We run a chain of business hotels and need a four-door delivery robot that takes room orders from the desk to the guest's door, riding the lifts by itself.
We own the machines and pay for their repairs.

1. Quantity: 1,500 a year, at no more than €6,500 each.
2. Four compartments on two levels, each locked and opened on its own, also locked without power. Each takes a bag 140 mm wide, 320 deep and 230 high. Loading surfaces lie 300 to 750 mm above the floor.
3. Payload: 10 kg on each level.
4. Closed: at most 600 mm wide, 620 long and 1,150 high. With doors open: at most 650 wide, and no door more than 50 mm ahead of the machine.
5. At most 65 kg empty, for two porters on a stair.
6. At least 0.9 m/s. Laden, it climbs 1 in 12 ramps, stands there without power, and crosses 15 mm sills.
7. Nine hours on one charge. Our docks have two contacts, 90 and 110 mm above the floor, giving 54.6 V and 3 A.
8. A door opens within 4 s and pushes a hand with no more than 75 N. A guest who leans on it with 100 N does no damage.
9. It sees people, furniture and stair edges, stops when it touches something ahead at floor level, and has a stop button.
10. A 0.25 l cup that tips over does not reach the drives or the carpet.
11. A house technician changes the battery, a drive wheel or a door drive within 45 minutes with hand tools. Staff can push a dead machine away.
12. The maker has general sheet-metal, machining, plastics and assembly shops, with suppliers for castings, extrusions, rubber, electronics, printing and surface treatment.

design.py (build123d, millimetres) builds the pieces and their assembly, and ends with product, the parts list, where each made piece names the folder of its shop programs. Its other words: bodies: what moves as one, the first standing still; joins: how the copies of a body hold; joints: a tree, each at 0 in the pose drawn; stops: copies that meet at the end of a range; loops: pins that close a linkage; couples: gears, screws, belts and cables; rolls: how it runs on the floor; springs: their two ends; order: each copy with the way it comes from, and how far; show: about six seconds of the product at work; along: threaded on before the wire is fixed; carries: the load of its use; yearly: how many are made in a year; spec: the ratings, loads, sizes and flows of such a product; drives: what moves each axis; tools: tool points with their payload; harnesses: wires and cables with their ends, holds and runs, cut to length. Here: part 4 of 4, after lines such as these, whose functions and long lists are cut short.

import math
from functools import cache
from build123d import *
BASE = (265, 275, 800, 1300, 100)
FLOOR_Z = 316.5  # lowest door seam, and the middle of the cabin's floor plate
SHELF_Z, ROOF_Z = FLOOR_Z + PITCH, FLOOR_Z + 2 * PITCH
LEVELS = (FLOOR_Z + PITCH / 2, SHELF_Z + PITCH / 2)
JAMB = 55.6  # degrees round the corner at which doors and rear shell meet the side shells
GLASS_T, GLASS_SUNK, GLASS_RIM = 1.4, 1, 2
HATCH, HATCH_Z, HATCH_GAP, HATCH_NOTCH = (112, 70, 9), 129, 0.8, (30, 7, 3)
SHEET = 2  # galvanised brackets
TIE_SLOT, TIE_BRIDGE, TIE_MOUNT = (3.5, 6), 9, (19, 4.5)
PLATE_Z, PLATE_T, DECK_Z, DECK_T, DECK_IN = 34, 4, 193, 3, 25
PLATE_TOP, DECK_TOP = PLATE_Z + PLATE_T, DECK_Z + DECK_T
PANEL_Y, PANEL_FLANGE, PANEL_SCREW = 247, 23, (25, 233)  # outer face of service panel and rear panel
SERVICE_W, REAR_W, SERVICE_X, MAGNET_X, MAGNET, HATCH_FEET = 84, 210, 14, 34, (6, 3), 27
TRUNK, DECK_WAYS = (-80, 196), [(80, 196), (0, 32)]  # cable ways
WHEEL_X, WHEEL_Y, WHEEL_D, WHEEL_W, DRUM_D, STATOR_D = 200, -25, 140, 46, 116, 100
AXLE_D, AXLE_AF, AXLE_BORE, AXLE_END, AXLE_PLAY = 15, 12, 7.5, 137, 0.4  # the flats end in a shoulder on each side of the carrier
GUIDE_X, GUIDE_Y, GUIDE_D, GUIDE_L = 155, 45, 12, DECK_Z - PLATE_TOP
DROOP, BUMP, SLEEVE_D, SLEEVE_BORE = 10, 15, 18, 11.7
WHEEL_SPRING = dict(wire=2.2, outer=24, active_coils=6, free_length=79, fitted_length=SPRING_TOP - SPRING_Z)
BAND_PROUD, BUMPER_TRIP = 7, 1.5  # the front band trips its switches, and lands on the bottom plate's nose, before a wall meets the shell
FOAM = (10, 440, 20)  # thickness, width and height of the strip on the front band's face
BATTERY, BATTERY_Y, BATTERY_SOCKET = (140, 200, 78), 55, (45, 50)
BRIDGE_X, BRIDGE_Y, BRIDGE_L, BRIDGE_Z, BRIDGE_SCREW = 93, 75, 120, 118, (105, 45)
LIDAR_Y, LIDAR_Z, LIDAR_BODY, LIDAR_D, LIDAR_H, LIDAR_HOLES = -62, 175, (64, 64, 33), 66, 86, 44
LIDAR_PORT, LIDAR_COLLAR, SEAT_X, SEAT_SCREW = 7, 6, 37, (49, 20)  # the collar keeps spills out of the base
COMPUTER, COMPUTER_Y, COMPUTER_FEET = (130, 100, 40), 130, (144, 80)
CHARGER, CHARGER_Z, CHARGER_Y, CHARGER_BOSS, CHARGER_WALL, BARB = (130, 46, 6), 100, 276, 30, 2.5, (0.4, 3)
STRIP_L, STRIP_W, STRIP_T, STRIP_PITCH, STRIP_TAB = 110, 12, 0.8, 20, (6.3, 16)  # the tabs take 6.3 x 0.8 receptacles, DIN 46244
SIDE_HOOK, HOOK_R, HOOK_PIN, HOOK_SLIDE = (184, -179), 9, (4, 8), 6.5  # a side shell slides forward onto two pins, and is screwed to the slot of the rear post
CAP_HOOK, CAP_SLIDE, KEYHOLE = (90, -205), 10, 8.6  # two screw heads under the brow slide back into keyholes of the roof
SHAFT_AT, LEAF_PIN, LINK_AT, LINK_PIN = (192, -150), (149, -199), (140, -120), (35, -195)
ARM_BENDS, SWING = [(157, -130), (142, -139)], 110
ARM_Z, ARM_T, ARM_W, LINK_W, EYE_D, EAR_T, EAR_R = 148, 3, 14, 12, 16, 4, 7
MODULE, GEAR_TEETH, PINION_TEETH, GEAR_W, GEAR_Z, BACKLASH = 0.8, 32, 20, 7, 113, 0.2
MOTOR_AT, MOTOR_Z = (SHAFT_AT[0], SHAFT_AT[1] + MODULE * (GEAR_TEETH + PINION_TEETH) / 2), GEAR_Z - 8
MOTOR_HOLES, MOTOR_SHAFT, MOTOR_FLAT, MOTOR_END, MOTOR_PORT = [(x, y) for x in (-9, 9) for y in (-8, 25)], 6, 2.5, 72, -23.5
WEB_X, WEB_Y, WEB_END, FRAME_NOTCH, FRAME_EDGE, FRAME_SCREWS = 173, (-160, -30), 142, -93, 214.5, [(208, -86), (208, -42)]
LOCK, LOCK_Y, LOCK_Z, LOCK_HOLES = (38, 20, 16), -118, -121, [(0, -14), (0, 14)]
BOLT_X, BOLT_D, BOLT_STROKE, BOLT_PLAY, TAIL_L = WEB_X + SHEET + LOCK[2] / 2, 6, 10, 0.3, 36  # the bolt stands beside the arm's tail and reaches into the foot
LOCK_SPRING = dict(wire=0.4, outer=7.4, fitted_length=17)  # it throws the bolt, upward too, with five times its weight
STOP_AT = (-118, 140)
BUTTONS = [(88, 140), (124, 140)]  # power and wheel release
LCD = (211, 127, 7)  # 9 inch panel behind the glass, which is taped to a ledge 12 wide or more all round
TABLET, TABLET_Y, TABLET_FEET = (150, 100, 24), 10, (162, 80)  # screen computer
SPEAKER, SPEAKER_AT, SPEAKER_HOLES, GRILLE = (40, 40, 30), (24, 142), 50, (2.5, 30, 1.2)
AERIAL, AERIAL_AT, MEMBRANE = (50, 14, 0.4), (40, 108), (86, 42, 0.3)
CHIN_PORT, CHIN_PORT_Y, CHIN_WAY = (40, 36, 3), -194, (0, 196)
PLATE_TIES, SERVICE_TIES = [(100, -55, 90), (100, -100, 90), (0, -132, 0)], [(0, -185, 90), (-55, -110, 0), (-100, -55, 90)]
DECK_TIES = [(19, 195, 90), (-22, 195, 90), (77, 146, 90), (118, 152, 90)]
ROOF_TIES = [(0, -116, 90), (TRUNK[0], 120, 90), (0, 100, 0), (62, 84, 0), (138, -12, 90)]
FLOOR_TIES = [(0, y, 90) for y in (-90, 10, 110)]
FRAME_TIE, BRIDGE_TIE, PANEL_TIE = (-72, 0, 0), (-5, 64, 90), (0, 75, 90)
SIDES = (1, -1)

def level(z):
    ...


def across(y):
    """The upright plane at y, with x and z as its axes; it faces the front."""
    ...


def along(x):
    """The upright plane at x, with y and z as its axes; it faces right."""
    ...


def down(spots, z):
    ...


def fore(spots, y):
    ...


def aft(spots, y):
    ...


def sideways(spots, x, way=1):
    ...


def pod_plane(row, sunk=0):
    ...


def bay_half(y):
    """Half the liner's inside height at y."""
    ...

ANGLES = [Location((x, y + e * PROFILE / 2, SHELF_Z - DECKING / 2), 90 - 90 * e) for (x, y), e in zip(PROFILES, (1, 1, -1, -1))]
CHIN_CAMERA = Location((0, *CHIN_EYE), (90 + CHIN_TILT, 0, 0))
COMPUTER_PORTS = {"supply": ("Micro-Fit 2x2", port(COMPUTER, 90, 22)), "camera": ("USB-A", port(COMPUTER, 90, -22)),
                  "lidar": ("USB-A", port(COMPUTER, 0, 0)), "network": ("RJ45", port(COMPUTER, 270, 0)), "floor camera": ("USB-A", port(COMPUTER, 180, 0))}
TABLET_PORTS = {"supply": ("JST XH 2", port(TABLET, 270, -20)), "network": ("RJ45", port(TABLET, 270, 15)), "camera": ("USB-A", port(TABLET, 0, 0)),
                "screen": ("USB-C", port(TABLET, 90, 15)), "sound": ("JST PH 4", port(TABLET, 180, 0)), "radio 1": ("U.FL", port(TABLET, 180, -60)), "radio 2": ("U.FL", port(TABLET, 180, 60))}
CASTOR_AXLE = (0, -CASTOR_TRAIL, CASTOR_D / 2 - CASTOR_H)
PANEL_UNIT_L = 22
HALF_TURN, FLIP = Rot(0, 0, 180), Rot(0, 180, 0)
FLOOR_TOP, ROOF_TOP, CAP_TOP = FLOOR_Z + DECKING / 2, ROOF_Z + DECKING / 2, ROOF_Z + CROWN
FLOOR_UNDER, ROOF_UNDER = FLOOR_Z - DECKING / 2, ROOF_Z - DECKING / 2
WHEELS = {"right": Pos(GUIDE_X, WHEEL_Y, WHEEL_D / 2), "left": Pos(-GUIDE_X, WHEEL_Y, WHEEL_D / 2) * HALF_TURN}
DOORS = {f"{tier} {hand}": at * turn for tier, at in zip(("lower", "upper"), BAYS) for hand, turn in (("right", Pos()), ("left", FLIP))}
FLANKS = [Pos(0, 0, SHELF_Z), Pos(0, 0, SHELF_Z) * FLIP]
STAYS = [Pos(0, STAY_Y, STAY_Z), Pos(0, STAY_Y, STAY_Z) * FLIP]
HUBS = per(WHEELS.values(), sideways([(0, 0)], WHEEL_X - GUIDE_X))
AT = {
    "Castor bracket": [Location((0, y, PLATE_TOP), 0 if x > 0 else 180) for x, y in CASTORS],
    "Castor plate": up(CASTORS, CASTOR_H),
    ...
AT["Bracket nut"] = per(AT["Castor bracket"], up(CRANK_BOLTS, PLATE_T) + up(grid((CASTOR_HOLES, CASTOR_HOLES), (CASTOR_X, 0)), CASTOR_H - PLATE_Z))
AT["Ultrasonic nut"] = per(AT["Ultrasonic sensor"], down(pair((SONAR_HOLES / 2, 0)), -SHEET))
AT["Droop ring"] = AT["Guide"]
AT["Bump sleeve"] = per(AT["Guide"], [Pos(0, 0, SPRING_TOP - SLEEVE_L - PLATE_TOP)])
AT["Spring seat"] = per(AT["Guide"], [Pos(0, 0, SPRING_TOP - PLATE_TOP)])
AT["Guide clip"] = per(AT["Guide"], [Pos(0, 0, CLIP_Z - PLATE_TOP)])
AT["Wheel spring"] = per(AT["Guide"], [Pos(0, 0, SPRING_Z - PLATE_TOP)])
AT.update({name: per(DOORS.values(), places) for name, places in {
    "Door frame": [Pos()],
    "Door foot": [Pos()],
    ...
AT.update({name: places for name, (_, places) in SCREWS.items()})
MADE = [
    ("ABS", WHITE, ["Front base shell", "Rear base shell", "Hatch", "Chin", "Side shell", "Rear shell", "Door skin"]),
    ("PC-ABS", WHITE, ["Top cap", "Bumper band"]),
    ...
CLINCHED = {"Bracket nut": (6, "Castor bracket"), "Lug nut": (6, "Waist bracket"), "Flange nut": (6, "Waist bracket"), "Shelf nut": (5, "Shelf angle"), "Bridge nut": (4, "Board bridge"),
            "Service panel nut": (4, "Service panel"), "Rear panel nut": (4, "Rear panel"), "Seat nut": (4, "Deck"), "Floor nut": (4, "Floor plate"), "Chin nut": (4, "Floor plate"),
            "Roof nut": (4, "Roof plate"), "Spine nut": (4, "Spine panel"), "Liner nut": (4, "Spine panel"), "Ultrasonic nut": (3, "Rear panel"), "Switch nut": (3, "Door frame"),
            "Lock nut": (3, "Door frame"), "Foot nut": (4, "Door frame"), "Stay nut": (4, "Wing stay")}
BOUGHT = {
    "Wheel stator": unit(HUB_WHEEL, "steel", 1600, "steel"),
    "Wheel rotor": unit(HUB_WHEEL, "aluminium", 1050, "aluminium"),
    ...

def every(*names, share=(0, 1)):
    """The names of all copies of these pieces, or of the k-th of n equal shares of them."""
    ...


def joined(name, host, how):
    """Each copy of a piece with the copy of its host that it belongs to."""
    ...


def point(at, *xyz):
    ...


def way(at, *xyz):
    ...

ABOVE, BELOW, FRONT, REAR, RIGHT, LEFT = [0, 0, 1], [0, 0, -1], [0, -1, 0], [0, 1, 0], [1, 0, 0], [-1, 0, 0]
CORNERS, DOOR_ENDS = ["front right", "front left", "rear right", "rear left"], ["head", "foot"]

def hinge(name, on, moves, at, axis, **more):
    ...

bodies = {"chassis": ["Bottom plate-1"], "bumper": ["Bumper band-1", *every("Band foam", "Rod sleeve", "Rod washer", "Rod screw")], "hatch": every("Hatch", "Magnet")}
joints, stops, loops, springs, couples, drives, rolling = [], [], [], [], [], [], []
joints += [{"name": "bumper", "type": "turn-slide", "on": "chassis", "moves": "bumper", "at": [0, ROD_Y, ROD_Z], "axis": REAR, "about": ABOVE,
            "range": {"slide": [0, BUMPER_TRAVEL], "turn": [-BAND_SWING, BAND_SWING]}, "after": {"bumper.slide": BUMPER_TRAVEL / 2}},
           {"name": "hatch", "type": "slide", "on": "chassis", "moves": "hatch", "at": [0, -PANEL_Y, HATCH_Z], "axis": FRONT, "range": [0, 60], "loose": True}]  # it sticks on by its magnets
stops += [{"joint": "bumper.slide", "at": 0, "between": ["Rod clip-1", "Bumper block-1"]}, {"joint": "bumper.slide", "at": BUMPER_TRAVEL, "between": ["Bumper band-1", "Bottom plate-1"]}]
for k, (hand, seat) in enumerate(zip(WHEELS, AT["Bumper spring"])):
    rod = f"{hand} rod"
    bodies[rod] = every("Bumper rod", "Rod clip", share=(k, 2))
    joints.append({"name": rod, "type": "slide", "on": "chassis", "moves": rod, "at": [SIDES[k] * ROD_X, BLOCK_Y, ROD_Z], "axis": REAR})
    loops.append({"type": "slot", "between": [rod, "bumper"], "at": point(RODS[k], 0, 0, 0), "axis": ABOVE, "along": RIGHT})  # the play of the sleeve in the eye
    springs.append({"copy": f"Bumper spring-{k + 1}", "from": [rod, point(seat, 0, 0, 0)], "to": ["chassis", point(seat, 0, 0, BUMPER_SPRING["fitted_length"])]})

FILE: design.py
for k, (hand, at) in enumerate(WHEELS.items()):
    carrier, wheel, slide, share = f"{hand} carrier", f"{hand} wheel", f"{hand} suspension", (k, 2)
    bodies[carrier] = every("Wheel carrier", "Guide bush", "Bush spacer", "Bush washer", "Axle clamp", "Clamp screw", "Wheel stator", share=share)
    bodies[wheel] = every("Wheel rotor", "Wheel bearing", "Tyre", share=share)
    joints += [{"name": slide, "type": "slide", "on": "chassis", "moves": carrier, "at": point(at, 0, GUIDE_Y, 0), "axis": ABOVE, "range": [-DROOP, BUMP], "holds_by": "load"},
               hinge(wheel, carrier, wheel, point(HUBS[k], 0, 0, 0), RIGHT)]
    stops += [{"joint": slide, "at": BUMP, "between": [f"Bush washer-{2 * k + 1}", f"Bump sleeve-{2 * k + 1}"]},
              {"joint": slide, "at": -DROOP, "between": [f"Wheel carrier-{k + 1}", f"Droop ring-{2 * k + 1}"]}]
    springs += [{"copy": copy, "from": [carrier, point(seat, 0, 0, 0)], "to": ["chassis", point(seat, 0, 0, WHEEL_SPRING["fitted_length"])]}
                for copy, seat in zip(every("Wheel spring", share=share), AT["Wheel spring"][2 * k:])]
    drives.append({"joint": wheel, "by": every("Wheel stator", "Wheel rotor", share=share), "rated": 8.5, "peak": 25.5, "speed": 136 * 6, "brake": True})
    rolling.append([wheel, f"Tyre-{k + 1}"])

for k, (name, at) in enumerate(zip(CORNERS, AT["Castor fork"])):
    fork, wheel = f"{name} castor fork", f"{name} castor wheel"
    bodies[fork], bodies[wheel] = [f"Castor fork-{k + 1}"], [f"Castor wheel-{k + 1}"]
    joints += [hinge(f"{name} swivel", "chassis", fork, point(at, 0, 0, 0), ABOVE), hinge(wheel, fork, wheel, point(at, *CASTOR_AXLE), RIGHT)]
    rolling.append([wheel, f"Castor wheel-{k + 1}"])

for k, (name, at) in enumerate(DOORS.items()):
    door, crank, leaf, motor, lock = (f"{name} {part}" for part in ("door", "crank", "leaf", "pinion", "lock"))
    share, axis = (k, 4), way(at, *ABOVE)
    bodies[crank] = every("Door shaft", "Arm hub", "Door arm", "Arm bush", "Set screw", "Clutch hub", "Clutch lining", "Pressure plate", "Disc spring", "Clutch nut", "Cross pin", "Flag",
                          "Bearing inner ring", "Door gear", share=share)  # the gear slips on its hub under overload
    bodies[leaf] = every("Door carrier", "Door skin", "Skin screw", "Link pin", "Link clip", share=share)
    bodies[motor] = every("Door motor shaft", "Pinion", "Pinion screw", share=share)
    bodies[lock] = every("Lock bolt", share=share)
    joints += [{"name": lock, "type": "slide", "on": "chassis", "moves": lock, "at": point(at, BOLT_X, LOCK_Y, LOCK_Z), "axis": axis, "range": [0, BOLT_STROKE]},
               hinge(door, "chassis", crank, point(at, *SHAFT_AT, 0), axis, range=[0, SWING], after={lock: BOLT_STROKE}), hinge(leaf, crank, leaf, point(at, *LEAF_PIN, 0), axis),
               hinge(motor, "chassis", motor, point(at, *MOTOR_AT, MOTOR_Z), axis)]
    stops.append({"joint": door, "at": SWING, "between": [f"Door arm-{2 * k + 1}", f"Door buffer-{(1, 7, 3, 5)[k]}"]})
    stops += [{"joint": lock, "at": stroke, "between": every("Lock bolt", "Lock body", share=share)} for stroke in (0, BOLT_STROKE)]
    springs.append({"copy": f"Lock spring-{k + 1}", "from": [lock, point(AT["Lock spring"][k], 0, 0, 0)], "to": ["chassis", point(AT["Lock spring"][k], 0, 0, LOCK_SPRING["fitted_length"])]})
    for i, (side, e) in enumerate(zip(DOOR_ENDS, SIDES)):
        link = f"{name} {side} follower"
        bodies[link] = every("Follower", "Follower bush", share=(2 * k + i, 8))
        joints.append(hinge(link, "chassis", link, point(at, *LINK_AT, e * ARM_Z), axis))
        loops.append({"between": [leaf, link], "at": point(at, *LINK_PIN, e * ARM_Z), "axis": axis})
    couples.append({"follows": motor, "drive": door, "ratio": -GEAR_TEETH / PINION_TEETH, "between": every("Pinion", "Door gear", share=share)})
    drives.append({"joint": door, "by": every("Door motor", "Door motor shaft", share=share), "rated": 1.5, "peak": 2.5, "speed": 60 * PINION_TEETH / GEAR_TEETH, "brake": False})
    drives.append({"joint": lock, "by": every("Lock body", "Lock bolt", share=share), "rated": 1, "peak": 5, "speed": 100, "brake": False})

# Bushes, spring pins and clinch fasteners are sold oversize and drawn as fitted; the buttons' strokes are no joints
joins = [
    *joined("Bump sleeve", "Guide", "press"), *joined("Droop ring", "Guide", "press"),
    *joined("Base standoff", "Board bridge", "press"), *joined("Spine standoff", "Spine panel", "press"),
    *(join for name, (_, host) in CLINCHED.items() for join in joined(name, host, "press")), *joined("Charging strip", "Charging block", "snap"),
    *joined("Strap stud", "Battery tray", "press"), *joined("Shell standoff", "Spine panel", "press"),
    *joined("Door buffer", "Side shell", "glue"), *joined("Battery pad", "Battery strap", "glue"), *joined("Band foam", "Bumper band", "glue"),
    *joined("Magnet", "Hatch", "glue"), *joined("Bay seal", "Bay liner", "glue"), *joined("Divider track", "Bay liner", "glue"), *joined("Bay sill", "Bay liner", "glue"),
    *joined("Divider", "Divider track", "rests"), *joined("Floor pin", "Floor plate", "press"), *joined("Roof pin", "Roof plate", "press"),
    *([kerb, f"{plate} plate-1", "glue"] for kerb, plate in zip(every("Kerb"), ("Floor", "Shelf", "Shelf", "Roof"))),  # with transfer tape
    *joined("Sensor window", "Top cap", "glue"), *joined("Screen", "Top cap", "glue"), *joined("Aerial", "Top cap", "glue"), *joined("Speaker membrane", "Top cap", "glue"),
    *joined("Spine tie mount", "Spine panel", "glue"), *joined("Post tie mount", "Cabin post", "glue"),
    *joined("Door arm", "Arm hub", "weld"),  # laser weld round the spigot, in a jig that takes the hub by its tapped hole and the arm by its eye
    *joined("Arm bush", "Door arm", "press"), *joined("Follower bush", "Follower", "press"), *joined("Cross pin", "Door shaft", "press"),
    *([copy, f"Door {DOOR_ENDS[i % 2]}-{i // 2 + 1}", "press"] for name in ("Bearing outer ring", "Pivot pin") for i, copy in enumerate(every(name))),  # a pivot's collar holds it square
    *([pin, f"{plate} plate-1", "press"] for k, plate in enumerate(("Floor", "Shelf", "Roof")) for pin in every("Frame pin", share=(k, 3))),
    *joined("Bearing inner ring", "Door shaft", "press"),  # a push fit on the h7 shaft, against the arm's hub
]


# ---- Order of assembly
# Service: castors and battery come out below, and lidar, main switch and socket are reached through the battery's opening. The rear base shell uncovers the battery's plug, the fuses,
# the navigation computer and the axle clamps; with the bands off, a wheel lifts off its seat and drops out. The rear shell uncovers the door boards and the
# screws of cap and side shells, which then slide off their hooks. Behind a side shell a bolt is drawn by its knob, and each door module, unpinned, comes out sideways.
# The front base shell, the chin and the deck need the cabin lifted.

def put(copies, source=None, travel=30):
    return {"put": [copies] if isinstance(copies, str) else copies, **({"from": source, "travel": travel} if source else {})}


def led(copy, *moves):
    """A copy or group that takes several moves, given from its place outward."""
    return {"put": [copy], "path": list(moves)}


def built(name, steps, source, travel):
    """A group that is built aside, then put in."""
    return [{"group": name, "steps": steps}, put("@" + name, source, travel)]


def castor_steps(k):
    of = lambda *names: every(*names, share=(k, 4))
    return built(f"{CORNERS[k]} castor", [put(of("Castor bracket")), put(of("Bracket nut", "Deck post"), ABOVE), put(of("Post foot screw"), BELOW),
                                          put(of("Castor plate", "Castor fork", "Castor wheel"), BELOW, 40), put(of("Castor bolt"), BELOW, 80)], ABOVE, 60)


def wheel_steps(k, hand):
    of = lambda *names: every(*names, share=(k, 2))
    return built(f"{hand} drive", [put(of("Wheel carrier")), put(of("Guide bush")[:2], ABOVE, 80), put(of("Bush spacer"), ABOVE, 50), put(of("Guide bush")[2:], ABOVE, 50), put(of("Bush washer"), ABOVE),
                                   put(of("Wheel stator", "Wheel rotor", "Wheel bearing", "Tyre"), ABOVE, 50), put(of("Axle clamp"), ABOVE, 80), put(of("Clamp screw"), ABOVE, 80)], ABOVE, 200)


def door_steps(k, name):
    of = lambda *names: every(*names, share=(k, 4))
    top, bottom, out, inward = (way(DOORS[name], *v) for v in (ABOVE, BELOW, RIGHT, LEFT))
    flat, back = (way(AT["Door shaft"][k], *v) for v in (RIGHT, LEFT))
    stack = [of("Clutch lining")[0], *of("Door gear"), of("Clutch lining")[1], *of("Pressure plate", "Disc spring", "Clutch nut")]
    angles, links = [], []
    spindle = [put(of("Door shaft")), put(of("Flag")[1], bottom, 150), put(of("Cross pin")[0], back, 15), put(of("Flag")[0], top, 150), put(of("Cross pin")[1], back, 15),
               *built(f"{name} clutch", [put(of("Clutch hub")), *(put(copy, top) for copy in stack)], top, 50), put(of("Cross pin")[2], back, 15)]
    for i, (outer, inner) in enumerate(((top, bottom), (bottom, top))):
        spindle += [*built(f"{name} arm {i + 1}", [put(of("Door arm")[i]), put(of("Arm hub")[i], inner), put(of("Arm bush")[i], inner)], outer, 30), put(of("Set screw")[i], flat, 12)]
        angles += built(f"{name} {DOOR_ENDS[i]}", [put(of(f"Door {DOOR_ENDS[i]}")), put(of("Pivot pin")[i], inner), put([of("Bearing outer ring")[i], of("Bearing inner ring")[i]], inner, 10)], outer, 30)
        links += built(f"{name} link {i + 1}", [put(of("Follower")[i]), put(of("Follower bush")[2 * i:2 * i + 2], inner)], inner, 15)
    steps = [put(of("Door frame")), put(of("Switch nut", "Lock nut", "Foot nut"), inward),
             put(of("Door motor", "Door motor shaft"), bottom, 25), put(of("Motor screw"), top, 55), put(of("Pinion"), top, 17), put(of("Pinion screw"), way(AT["Pinion"][k], *RIGHT), 12),
             *built(f"{name} spindle", spindle, FRONT, 70), *angles, put(of("Foot screw"), out, 40),
             put(of("Door switch"), REAR, 40), put(of("Lock body", "Lock bolt", "Lock spring"), top, 25), put(of("Door switch screw", "Lock screw"), out, 40),
             *links, put(of("Pivot clip"), inward, 15),
             *built(f"{name} panel", [put(of("Door skin")), put(of("Door carrier"), REAR, 60), put(of("Skin screw"), REAR)], FRONT, 60),
             put(of("Link pin")[::2], top, 15), put(of("Link pin")[1::2], bottom, 15), put(of("Link clip"), inward, 12)]
    return built(f"{name} door module", steps, out, 240)


def spine_steps(k):
    of = lambda *names: every(*names, share=(k, 2))
    return built(f"spine {k + 1}", [put(of("Spine panel")), put(of("Spine standoff", "Shell standoff"), FRONT), put(of("Spine nut"), BELOW, 15),
                                    put(of("Liner nut", "Bay light", "Spine tie mount"), REAR), put(of("Light screw"), REAR)], REAR, 80)


def half(name, k):
    return every(name, share=(k, 2))


def liner_steps(k):
    return built(f"liner {k + 1}", [put(half("Bay liner", k)), put(half("Divider track", k), FRONT, 420), put(half("Divider", k), FRONT, 420), put(half("Bay sill", k), FRONT, 40)], FRONT, 420)


def flank_steps(k, at):
    return [{"group": f"flank {k + 1}", "steps": [put(half("Side shell", k)), put(half("Door buffer", k), way(at, *LEFT))]},
            led(f"@flank {k + 1}", way(at * Rot(0, 0, JAMB), HOOK_SLIDE, 0, 0), way(at, 60, 0, 0))]


CABIN_STEPS = [
    put("Floor plate-1"), put(every("Floor nut", "Floor pin"), BELOW), put(every("Chin nut"), ABOVE), put(["Cabin grommet-1", "Liner rail-1", "Liner foot-1"], ABOVE), put(half("Rail screw", 0), BELOW),
    *[step for k in range(2) for step in built(f"waist {k + 1}", [put(half("Waist bracket", k)), put(half("Flange nut", k), BELOW), put(half("Lug nut", k), ABOVE)], BELOW, 30)],
    put(every("Floor bolt"), ABOVE),
    *[step for k, at in enumerate(ANGLES) for step in built(f"post {k + 1}", [
        put(f"Cabin post-{k + 1}"), put(f"Hammer nut-{k + 1}", ABOVE, 340),
        *built(f"angle {k + 1}", [put(f"Shelf angle-{k + 1}"), put(f"Shelf nut-{k + 1}", BELOW)], way(at, *REAR), 30), put(f"Angle screw-{k + 1}", way(at, *REAR))], ABOVE, 30)],
    put(half("Cabin post screw", 0), BELOW), *spine_steps(0), put(half("Spine end screw", 0), ABOVE),
    *built("shelf", [put("Shelf plate-1"), put(["Cabin grommet-2", "Liner rail-2", "Liner foot-2"], ABOVE), put(half("Rail screw", 1), BELOW)], ABOVE, 330), put(every("Shelf screw"), ABOVE),
    *spine_steps(1), put(every("Spine middle screw"), ABOVE), put(every("Tab nut")[1:3], ABOVE, 600), put(every("Tab nut")[::3], ABOVE, 60),
    *built("roof", [put("Roof plate-1"), put([*every("Roof nut", "Roof pin"), "Cabin grommet-3"], ABOVE)], ABOVE, 30), put(half("Cabin post screw", 1) + half("Spine end screw", 1), ABOVE),
    *[put(every("Post tie mount", share=(k, 4)), (RIGHT, LEFT)[k % 2]) for k in range(4)], put(every("Door board"), REAR, 70), put(every("Door board screw"), REAR, 70),
    put(every("Kerb"), FRONT, 70), *liner_steps(0), *liner_steps(1), put(every("Liner screw"), FRONT, 420), put(every("Bay seal"), FRONT, 70),
    *[step for k, name in enumerate(DOORS) for step in door_steps(k, name)],
    put(every("Frame pin", share=(0, 3)), BELOW), put(every("Frame pin", share=(2, 3)), ABOVE),
    *[led(copy, [0, 0, 20 * s], [60 * s, 0, 0]) for copy, s in zip(every("Frame pin", share=(1, 3)), 2 * SIDES)],
    *[led(copy, way(at, 0, 0, 20), [math.copysign(60, at.position.X), 0, 0]) for copy, at in zip(every("Frame end screw"), AT["Frame end screw"])],
    put(half("Frame middle screw", 0), ABOVE, 15), put(half("Frame middle screw", 1), BELOW, 15),
    put(half("Frame nut", 0), BELOW, 10), put(half("Frame nut", 1), ABOVE, 10),
    *[step for k, at in enumerate(FLANKS) for step in flank_steps(k, at)],
    put(every("Tab washer"), REAR, 80), put(every("Side shell screw"), REAR, 80),
    *built("floor camera", [put("Chin bracket-1"), put("Depth camera-3", way(CHIN_CAMERA, *ABOVE)), put(every("Camera screw", share=(2, 3)), way(CHIN_CAMERA, *BELOW))], BELOW, 30),
    put(every("Chin bracket screw"), BELOW, 50), put("Chin-1", BELOW, 130), put(every("Chin screw"), BELOW, 70),
    *built("front camera", [put("Camera bracket-1"), put("Depth camera-2", FRONT), put(every("Camera screw", share=(1, 3)), REAR)], ABOVE, 30),
    put(every("Screen computer", "Speaker"), ABOVE), put(every("Head screw"), ABOVE, 50),
]

order = [
    put("Bottom plate-1"), *[step for k in range(4) for step in castor_steps(k)], put(every("Bracket bolt"), BELOW),
    put(every("Guide"), ABOVE), put(half("Guide washer", 0), BELOW), put(every("Guide screw"), BELOW), put(every("Droop ring"), ABOVE, 170),
    *[step for k, hand in enumerate(WHEELS) for step in wheel_steps(k, hand)], put(every("Bump sleeve"), ABOVE, 90), put(every("Wheel spring"), ABOVE, 100),
    *[step for k, at in enumerate(AT["Guide"]) for step in (put(f"Spring seat-{k + 1}", ABOVE, 40), put(f"Guide clip-{k + 1}", way(at, *LEFT)))],
    put(every("Bumper switch"), ABOVE), put(every("Bumper switch screw"), ABOVE),
    *[step for k in range(2) for step in built(f"slider {k + 1}", [
        put(half("Bumper rod", k)), put(half("Bumper spring", k), REAR, 80), put(half("Bumper block", k), REAR, 60), put(half("Rod clip", k), ABOVE)], ABOVE, 30)],
    put(every("Block screw"), ABOVE),
    *built("power unit", [put("Board bridge-1"), put(every("Base standoff"), BELOW), put(every("Bridge nut"), ABOVE), put("Power board-1", ABOVE), put(every("Power board screw"), ABOVE)], ABOVE, 170),
    put(every("Bridge screw"), BELOW),
    *built("service point", [put("Service panel-1"), put(half("Service panel nut", 0), ABOVE), put(half("Service panel nut", 1), BELOW),
                             put(every("Main switch", "Charging socket"), FRONT), put(every("Panel nut"), REAR)], ABOVE, 30),
    *built("docking face", [put("Rear panel-1"), put(every("Rear panel nut")[:2], ABOVE), put(every("Rear panel nut")[2:4], BELOW), put(half("Rear panel nut", 1) + every("Ultrasonic nut"), FRONT),
                            put(["Charging block-1", "Depth camera-1", *every("Ultrasonic sensor")], REAR), put(every("Charging strip", "Ultrasonic screw"), REAR),
                            put(every("Charger screw") + every("Camera screw", share=(0, 3)), FRONT)], ABOVE, 30),
    *[step for k, at in enumerate(STAYS) for step in built(f"stay {k + 1}", [
        put(half("Wing stay", k)), put(half("Stay nut", k)[:2], way(at, *ABOVE)), put(half("Stay nut", k)[2:], way(at, *BELOW))], ABOVE, 30)], put(every("Panel foot screw"), BELOW),
    put("Bumper band-1", BELOW, 60), put("Band foam-1", FRONT), put(every("Rod sleeve"), ABOVE), put(every("Rod washer"), ABOVE), put(every("Rod screw"), ABOVE),
    *built("deck", [put("Deck-1"), put(every("Deck grommet", "Seat nut", "Waist post", "Navigation computer"), ABOVE),
                    put(every("Waist post screw"), BELOW), *built("lidar", [put("Lidar seat-1"), put("Lidar-1", ABOVE), put(every("Lidar screw"), BELOW)], BELOW, 80),
                    put(every("Seat screw"), BELOW), put(every("Computer screw"), ABOVE)], ABOVE, 40),
    put(half("Guide washer", 1), ABOVE), put(every("Deck screw", "Panel top screw"), ABOVE),
    put("Front base shell-1", ABOVE, 290), put(every("Nose screw"), BELOW, 180),
    *built("hatch", [put("Hatch-1"), put(every("Magnet"), REAR)], FRONT, 40),
    *built("cabin", CABIN_STEPS, ABOVE, 140), put(every("Waist bolt"), BELOW, 180),
    put(every("Band washer")[:2], BELOW), put("Bumper band-2", BELOW, 60), put(every("Band spacer"), BELOW), put(every("Band washer")[2:], BELOW), put(every("Band screw"), BELOW),
    {"group": "cap", "steps": [put("Top cap-1"), put("Sensor window-1", ABOVE), put(every("Aerial", "Speaker membrane", "Cap hook screw"), BELOW), put(every("Screen", "Push button"), ABOVE),
                               put(every("Stop button body", "Stop button head"), ABOVE), put(every("Button nut"), BELOW)]},
    led("@cap", [0, -CAP_SLIDE, 0], [0, 0, 60]), put(every("Cap screw"), BELOW),
    put("Rear shell-1", REAR, 80), put(every("Rear shell screw"), REAR, 80),
    *built("battery unit", [put("Battery tray-1"), put(every("Strap stud"), BELOW), put("Battery-1", ABOVE, 40),
                            *built("strap", [put("Battery strap-1"), put("Battery pad-1", BELOW)], ABOVE, 80), put(every("Strap nut"), ABOVE, 80)], BELOW, 120),
    put(every("Tray screw"), BELOW),  # the pack is the last thing to be plugged
    put("Rear base shell-1", REAR, 280), put(every("Tail screw"), REAR, 40),
]


# ---- Wiring
# Rails:  VBAT    48 V, 25 A   battery, through J1 and F1; charged at 3 A from the strips (J4) or the socket (J5), each through a diode, and F4
#         VDRIVE  48 V, 12 A (32 A for seconds)   VBAT behind two MOSFET stop switches in series, with precharge and clamp; braking current always gets back to the pack
#         +24V    24 V, 3 A    step-down converter on VDRIVE: wheel brakes and, through F13 (3 A), door boards, door motors, locks, bay lights
#         +24VR   24 V, 0.5 A  step-down converter on VBAT, through F10 (1 A), ahead of main switch and stop switches: wheel brakes, while the release button is held
#         +12V    12 V, 4 A    step-down converter behind the main switch (J12): both computers, screen, stop circuit
#         +5V, +3V3  2 A, 0.3 A   converters on each board: sensors, encoders, controller
# Wheel motors and their encoders: the drive in each hub, 5.5 A (16 A for seconds), from J2 and J3, CAN from J6 and J7, by the wheel leads.
# Wheel brakes: 0.25 A each to lift, from either 24 V rail through a diode, a 0.75 A fuse each (F11, F12), J6 and J7, and a low-side switch.
# Door motors: a DRV8870 each, limited to 0.66 A; locks: a low-side switch each, on while the leaf is not shut; Hall encoders and end switches: inputs of that board;
# all on J2 and J3, by the door harnesses.
# Stop button: two contacts on J11, by the trunk. Each tells the controller, which stops in 0.85 s, and opens one stop switch by a timer after 1.2 s.
# Release button: J11. It starts +24VR, which lifts the brakes without the controller, with the stop pressed or the main switch off; the drives stay dead.
# It works down to 30 V, so on a pack too flat to drive; once the pack has cut itself off, the hand charger or the reserve pack feeds it through J5.
# Power button: J11. Bumper switches: J8. Ultrasonic sensors: J9.
# Main switch and charging socket are soldered to their leads on the bench; each lead has a plug of its own, which passes the unit's hole and nut.
# Lidar, floor camera and rear camera: USB of the navigation computer. Head camera and screen: USB of the screen computer.

def header(ref, board="Power board-1"):
    return {"board": board, "ref": ref}


def end(copy, by, at, **more):
    """A wire end or plug at a place whose z points out of the unit and whose x runs along the pins."""
    return {"on": copy, "by": by, "at": point(at, 0, 0, 0), "out": way(at, *ABOVE), "row": way(at, *RIGHT), **more}


def computer(name):
    return end("Navigation computer-1", COMPUTER_PORTS[name][0], Pos(0, COMPUTER_Y, DECK_TOP) * COMPUTER_PORTS[name][1])


def tablet(name):
    return end("Screen computer-1", TABLET_PORTS[name][0], Pos(0, TABLET_Y, ROOF_TOP) * TABLET_PORTS[name][1])


def tie(copy, plane, bridge, lift, frame=Pos()):
    """A tie at a bridge of a sheet's face, with the bundle's middle lifted off that face."""
    at = frame * plane.location * Location((*bridge[:2], lift), bridge[2])
    return {"tie": copy, "at": point(at, 0, 0, 0), "along": way(at, *RIGHT)}


def mount(name, k, lift):
    return tie(f"{name}-{k + 1}", level(TIE_MOUNT[1]), (0, 0, 0), lift, AT[name][k])


def cores(source, first, target, size, *nets):
    """Wires from a row of pins to pins 1, 2, ... of the target; each net comes with its colour and current."""
    return [[net, f"{source}.{first + k}", f"{target}.{k + 1}", f"{size} {colour}", amps] for k, (net, colour, amps) in enumerate(nets)]


def sensor(*signals):
    return [("+5V", "red", 0.03), ("GND", "black", 0.03), *((net, colour, 0.01) for net, colour in zip(signals, ("yellow", "white")))]


def bus():
    return [("CANH", "yellow", 0.05), ("CANL", "green", 0.05)]


def usb(name, after, a, b, run, holds=None, amps=0.5):
    return {"name": name, "after": after, "ends": {"a": a, "b": b}, "holds": holds or {}, "runs": [["a", *run, "b"]], "cables": [{"kind": "USB cable", "d": 3.2, "from": "a", "to": "b", "amps": amps}]}


def wheel_lead(k, hand):
    s, side = SIDES[k], hand[0].upper()
    return {"name": f"{hand} wheel lead", "after": "@power unit",
            "ends": {"hub": end(f"Wheel stator-{k + 1}", "lead", sideways([(WHEEL_Y, WHEEL_D / 2)], s * AXLE_END, -s)[0], pitch=1), "power": header(f"J{2 + k}"), "bus": header(f"J{6 + k}")},
            "holds": {"leg": tie("Board bridge-1", along(s * BRIDGE_X), BRIDGE_TIE, s * 4.5, Pos(0, BRIDGE_Y, PLATE_TOP))},
            "runs": [{"via": ["hub", 132, [s * 106, 15, 64], "leg"], "cover": "braid"}, ["leg", 95, [s * 98, 62, 150], [s * 88, 59, 165], "power"], ["leg", 85, [s * 97, 73, 142], [s * 87, 74, 154], "bus"]],
            "wires": [*cores("power", 1, "hub", "AWG16 silicone", ("GND", "black", 5.5), (f"WHEEL_{side}", "red", 5.5)),
                      *([net, f"bus.{n + 1}", f"hub.{n + 3}", f"AWG26 silicone {colour}", amps]
                        for n, (net, colour, amps) in enumerate([*bus(), ("GND", "grey", 0.05), (f"BRAKE_{side}", "orange", 0.25), ("BRAKES", "blue", 0.25)]))]}


def switch_lead(name, k):
    return end(f"{name}-{k + 1}", "lead", AT[name][k] * aft([(0, 5)], 24)[0], pitch=2)


def door_harness(k, name):
    at, tier, left = DOORS[name], k // 2, k % 2
    side, via = "RL"[left], lambda *xyz: point(at, *xyz)
    return {"name": f"{name} door", "after": f"@{name} door module",
            "ends": {"board": header(f"J{2 + left}", f"Door board-{tier + 1}"), "shut": switch_lead("Door switch", 2 * k), "open": switch_lead("Door switch", 2 * k + 1),
                     "motor": end(f"Door motor-{k + 1}", "JST PH 6", AT["Door motor"][k] * aft([(0, MOTOR_PORT)], MOTOR_END)[0]),
                     "lock": end(f"Lock body-{k + 1}", "lead", AT["Lock body"][k] * aft([(-12, LOCK[2] / 2)], LOCK[1] / 2)[0], pitch=2)},
            "holds": {"frame": tie(f"Door frame-{k + 1}", along(WEB_X + SHEET), FRAME_TIE, 2.4, at), "spine": mount("Spine tie mount", 4 * tier + 3 - left, 2.4),
                      **{f"post {n + 1}": mount("Post tie mount", 4 * n + 2 * left + tier, 2.4) for n in range(2)}},
            "runs": [["shut", 60, "frame", 75, "post 1"], ["open", 60, "frame"], ["lock", 140, via(182, -94, -90), via(179, -92, -20), "frame"],
                     ["motor", 115, via(197, -40, 65), via(200, -36, 20), "post 1"],
                     {"via": ["post 1", 146, "post 2", 132, via(188, 173, 0), via(155, 186, 0), "spine"], "cover": "braid"}, ["spine", 90, via(82, 200, 0), via(60, 212, 0), "board"]],
            "wires": [*cores("board", 1, "motor", "AWG26", (f"{side}_M1", "brown", 0.66), (f"{side}_M2", "blue", 0.66), *sensor(f"{side}_A", f"{side}_B")),
                      *cores("board", 7, "shut", "AWG26", *sensor(f"{side}_SHUT")), *cores("board", 10, "open", "AWG26", *sensor(f"{side}_OPEN")),
                      *cores("board", 13, "lock", "AWG26", ("VM", "orange", 0.2), (f"{side}_LOCK", "violet", 0.2))]}


def light_lead(k):
    return {"name": f"bay light {k + 1}", "after": "Door board screw-1",
            "ends": {"board": header("J4", f"Door board-{k + 1}"), "light": end(f"Bay light-{k + 1}", "lead", AT["Bay light"][k] * Pos(25, 0, 9), pitch=2)},
            "runs": [["board", 105, "light"]], "wires": cores("board", 1, "light", "AWG26", ("VM", "red", 0.07), ("LIGHT", "black", 0.07))}


def aerial_lead(k):
    s = SIDES[k]
    return {"name": f"aerial {k + 1}", "after": "Head screw-1",
            "ends": {"a": tablet(f"radio {k + 1}") | {"exit": ABOVE}, "b": end(f"Aerial-{k + 1}", "U.FL", AT["Aerial"][k] * down([(0, 0)], -AERIAL[2])[0], exit=FRONT)},
            "runs": [["a", 145, [s * 62, 50, 988], [s * 50, 32, 992], [s * 40, 60, 992], "b"]], "cables": [{"kind": "coax", "d": 1.13, "from": "a", "to": "b"}]}


def under_deck(k):
    """A tie that is closed from above once the deck is on."""
    return {"deck": tie("Deck-1", level(DECK_Z), DECK_TIES[k], -2) | {"after": "Deck screw-1"}}


def button(copy, spot, pins):
    return end(copy, f"JST XH {pins}", down([spot], CAP_TOP - PANEL_UNIT_L)[0], keyed="by the colour of its housing")


harnesses = [
    {"name": "battery lead", "after": "Panel foot screw-1",
     "ends": {"board": header("J1"), "pack": end("Battery-1", "XT60", Pos(0, BATTERY_Y, PLATE_Z) * aft([BATTERY_SOCKET], BATTERY[1] / 2 + 4)[0], after="Tray screw-1")},
     "runs": [["board", 200, [47, 150, 174], [46, 190, 135], [45, 212, 100], "pack"]], "wires": cores("board", 1, "pack", "AWG12 silicone", ("GND", "black", 12), ("PACK", "red", 12))},
    *(wheel_lead(k, hand) for k, hand in enumerate(WHEELS)),
    {"name": "bumper", "after": "Panel foot screw-1",
     "ends": {"board": header("J8"), "right": switch_lead("Bumper switch", 0), "left": switch_lead("Bumper switch", 1)},
     "holds": {f"plate {k + 1}": tie("Bottom plate-1", level(PLATE_TOP), bridge, 1.8) for k, bridge in enumerate(PLATE_TIES)},
     "runs": [["board", 175, [72, 2, 150], [95, -22, 85], "plate 1", 46, "plate 2", 80, "right"], ["plate 2", 120, [70, -128, 42], "plate 3", 75, "left"]],
     "wires": cores("board", 1, "right", "AWG26", *sensor("BUMP_R")) + cores("board", 4, "left", "AWG26", *sensor("BUMP_L"))},
    {"name": "service point", "after": "Panel nut-1",
     "ends": {"charge": header("J5") | {"after": "Panel foot screw-1"}, "main": header("J12") | {"after": "Panel foot screw-1"},
              **{name: end(copy, "solder", aft([(s * SERVICE_X, HATCH_Z)], PANEL_UNIT_L - PANEL_Y)[0], pitch=6) for name, copy, s in (("switch", "Main switch-1", 1), ("socket", "Charging socket-1", -1))}},
     "holds": {"panel": tie("Service panel-1", across(SHEET - PANEL_Y), PANEL_TIE, -2.5),
               **{f"plate {k + 1}": tie("Bottom plate-1", level(PLATE_TOP), bridge, 2.5) | {"after": "Panel foot screw-1"} for k, bridge in enumerate(SERVICE_TIES)}},
     "runs": [["socket", 85, "panel", 80, "plate 1", 104, "plate 2", 80, "plate 3", 175, [-95, -22, 85], [-72, 2, 155], "charge"], ["switch", 85, "panel"],
              ["plate 3", 180, [-92, -22, 85], [-62, 2, 150], "main"]],
     "wires": cores("charge", 1, "socket", "AWG18", ("SOCKET", "red", 3), ("GND", "black", 3)) + cores("main", 1, "switch", "AWG22", ("MAIN", "orange", 1), ("VLOGIC", "violet", 1))},

    {"name": "ultrasonic", "after": "Panel foot screw-1",
     "ends": {"board": header("J9"), **{hand: end(f"Ultrasonic sensor-{k + 1}", "JST PH 4", AT["Ultrasonic sensor"][k] * FLIP) for k, hand in enumerate(WHEELS)}},
     "holds": under_deck(0),
     "runs": [["board", 100, "deck", 100, "right"], ["deck", 135, [-10, 214, 182], [-60, 222, 168], "left"]],
     "wires": cores("board", 1, "left", "AWG26", *sensor("TRIG_L", "ECHO_L")) + cores("board", 5, "right", "AWG26", *sensor("TRIG_R", "ECHO_R"))},
    {"name": "dock", "after": "Panel foot screw-1",
     "ends": {"board": header("J4"), **{pole: end(f"Charging strip-{k + 1}", "spade 6.3", AT["Charging strip"][k] * Location(((STRIP_T - STRIP_L) / 2, 0, -STRIP_TAB[1]), (180, 0, 90)))
                                        for k, pole in enumerate(("plus", "minus"))}},
     "holds": under_deck(1),
     "runs": [["board", 95, "deck", 120, [-36, 210, 160], [-50, 222, 118], "plus"], ["deck", 145, [-30, 207, 155], [-46, 218, 100], "minus"]],
     "wires": cores("board", 1, "plus", "AWG18", ("DOCK", "red", 3)) + cores("board", 2, "minus", "AWG18", ("GND", "black", 3))},
    {"name": "computer supply", "after": "Panel foot screw-1", "ends": {"board": header("J10"), "computer": computer("supply") | {"after": "Deck screw-1"}},
     "holds": under_deck(2),
     "runs": [{"via": ["board", 75, "deck", 135, [76, 180, 185], [76, 194, 196], [87, 185, 220], [95, 162, 218], "computer"], "cover": "twisted"}],
     "wires": cores("board", 1, "computer", "AWG22", ("NAV_12V", "red", 1.6), ("GND", "black", 1.6), *bus())},
    usb("lidar", "Deck screw-1", computer("lidar"), end("Lidar-1", "USB-C", aft([(0, LIDAR_Z + LIDAR_PORT)], LIDAR_Y + LIDAR_BODY[1] / 2)[0]), [85, [*DECK_WAYS[1], DECK_Z]]),
    usb("rear camera", "Deck screw-1", computer("camera"), end("Depth camera-1", "USB-C", AT["Depth camera"][0] * FLIP),
        [63, "deck", 200, [108, 190, 212], [82, 200, 194], [55, 198, 165], [20, 200, 158]], {"deck": tie("Deck-1", level(DECK_TOP), DECK_TIES[3], 1.8)}),
    *(door_harness(k, name) for k, name in enumerate(DOORS)), *(light_lead(k) for k in range(2)),
    {"name": "trunk", "after": "Waist bolt-1",
     "ends": {"board": header("J11"), "lower in": header("J1", "Door board-1"), "lower out": header("J5", "Door board-1"), "upper in": header("J1", "Door board-2"),
              "base net": computer("network"), "head net": tablet("network"), "head": tablet("supply"),
              "stop": button("Stop button body-1", STOP_AT, 4), "power": button("Push button-1", BUTTONS[0], 2), "release": button("Push button-2", BUTTONS[1], 2)},
     "holds": {"waist": {"at": [*TRUNK, FLOOR_Z - 22], "along": ABOVE},
               **{f"spine {2 * k + n + 1}": mount("Spine tie mount", 4 * k + n, 4) for k in range(2) for n in range(2)},
               **{f"roof {k}": tie("Roof plate-1", level(ROOF_TOP), ROOF_TIES[k], lift) for k, lift in ((1, 3.6), (2, 1.5), (3, 1.5))}},
     "runs": [{"via": ["board", 200, [-66, 155, 168], [*TRUNK, 200], "waist", 113, "spine 1", 141, "spine 2", 180, [-80, 192, SHELF_Z], "spine 3", 141, "spine 4",
                       200, [-80, 198, ROOF_Z], [-80, 172, 978], "roof 1"], "cover": "braid"},
              ["base net", 155, [-114, 155, 216], [-96, 190, 235], "waist"], ["spine 1", 95, [-50, 210, 436], "lower in"], ["lower out", 95, [-50, 210, 512], "spine 2"], ["spine 3", 95, [-50, 210, 752], "upper in"],
              ["roof 1", 160, [-118, 50, 958], [-124, 15, 960], "head net"], ["roof 1", 110, [-98, 55, 962], "head"], ["roof 1", 155, [-105, 90, 956], [-145, 105, 956], [-138, 135, 956], "stop"],
              ["roof 1", 100, [-60, 98, 954], "roof 2", 68, "roof 3", 110, [98, 105, 955], "power"], ["roof 3", 150, [110, 80, 955], [140, 108, 955], "release"]],
     "wires": [*cores("board", 1, "lower in", "AWG22", ("CABIN_24V>+24V", "orange", 1.5), ("GND", "black", 1.5)), *cores("board", 3, "head", "AWG22", ("HEAD_12V", "red", 1.5), ("GND", "black", 1.5)),
               *([net, f"board.{5 + n}", f"lower in.{3 + n}", f"AWG26 {colour}", amps] for n, (net, colour, amps) in enumerate(bus())),
               *cores("lower out", 1, "upper in", "AWG24", ("+24V", "orange", 0.8), ("GND", "black", 0.8), *bus(), ("GND>UPPER", "grey", 0.01)),
               *cores("board", 8, "stop", "AWG26", ("STOP_FEED", "red", 0.04), ("STOP1", "white", 0.04), ("STOP_FEED", "red", 0.04), ("STOP2", "blue", 0.04)),
               ["POWER", "board.12", "power.1", "AWG26 violet", 0.01], ["GND", "board.7", "power.2", "AWG26 black", 0.01],
               *cores("board", 13, "release", "AWG26", ("RELEASE", "brown", 0.01), ("RELEASE_FEED", "grey", 0.01))],
     "cables": [{"kind": "Cat6", "d": 3.8, "from": "base net", "to": "head net"}]},
    usb("floor camera", "Chin bracket screw-1", end("Depth camera-3", "USB-C", CHIN_CAMERA * FLIP), computer("floor camera") | {"after": "Waist bolt-1"},
        [98, "floor 1", 101, "floor 2", 101, "floor 3", 190, [0, 160, 305], [*CHIN_WAY, 270], [0, 236, 238]],
        {f"floor {k + 1}": tie("Floor plate-1", level(FLOOR_UNDER), bridge, -1.8) for k, bridge in enumerate(FLOOR_TIES)}),
    usb("front camera", "Head screw-1", tablet("camera"), end("Depth camera-2", "USB-C", AT["Depth camera"][1] * FLIP), [55, "roof", 75], {"roof": tie("Roof plate-1", level(ROOF_TOP), ROOF_TIES[0], 1.8)}),
    usb("screen", "Head screw-1", tablet("screen"), end("Screen-1", "USB-C", Pos(0, 0, ROOF_Z) * pod_plane(0, GLASS_SUNK).location * sideways([(20, -LCD[2] - 3.5)], 25)[0]),
        [68, "roof", 180, [140, -55, 958], [110, -85, 975], [85, -68, 1000]], {"roof": tie("Roof plate-1", level(ROOF_TOP), ROOF_TIES[4], 1.8)}, amps=0.8),
    {"name": "speakers", "after": "Head screw-1",
     "ends": {"amp": tablet("sound"), **{hand: end(f"Speaker-{k + 1}", "lead", AT["Speaker"][k] * fore([(0, 18)], -SPEAKER[1] / 2)[0], pitch=2) for k, hand in enumerate(WHEELS)}},
     "runs": [["amp", 72, hand] for hand in WHEELS],
     "wires": [wire for k, hand in enumerate(WHEELS) for wire in cores("amp", 1 + 2 * k, hand, "AWG26", (f"{hand}+", "red", 0.8), (f"{hand}-", "black", 0.8))]},
    *(aerial_lead(k) for k in range(2)),
]

product = {
    "name": "Four-door hotel delivery robot",
    "yearly": 1500,
    "pieces": {**{name: {"folder": name.lower().replace(" ", "_"), "material": material, "finish": finish} for material, finish, names in MADE for name in names}, **BOUGHT},
    "bodies": bodies, "joins": joins, "joints": joints, "stops": stops, "loops": loops, "couples": couples, "springs": springs, "drives": drives,
    "rolls": {"along": FRONT, "wheels": rolling},
    "tools": [{"on": copy, "at": [0, 0, z - bay_half(0)], "payload_kg": 10} for copy, z in zip(every("Bay liner"), LEVELS)],
    "carries": [{"on": [copy], "newtons": 100} for copy in every("Bay liner")],
    "harnesses": harnesses,
    "order": order,
    "show": [{"move": {"roll": 500}, "seconds": 1.5},
             {"move": {f"{name} lock": BOLT_STROKE for name in DOORS}, "seconds": 0.2},
             {"move": {"upper right door": SWING, "upper left door": SWING}, "seconds": 1.5},
             {"move": {"lower right door": SWING, "lower left door": SWING}, "seconds": 1.5},
             {"move": {f"{name} door": 0 for name in DOORS}, "seconds": 1.5},
             {"move": {f"{name} lock": 0 for name in DOORS}, "seconds": 0.2},
             {"move": {"roll": 0}, "seconds": 1.5}],
    "spec": {"size": [FOAM[0] + BAND_PROUD + BASE[1] + CHARGER_Y + STRIP_T, 2 * BASE[0], 1040], "volts": 48, "watts": 60, "run_hours": 9,
             "loads": [{"on": "Door skin-1", "newtons": 100, "way": BELOW}],  # a hand that leans on a leaf
             "grams": 55000},
}
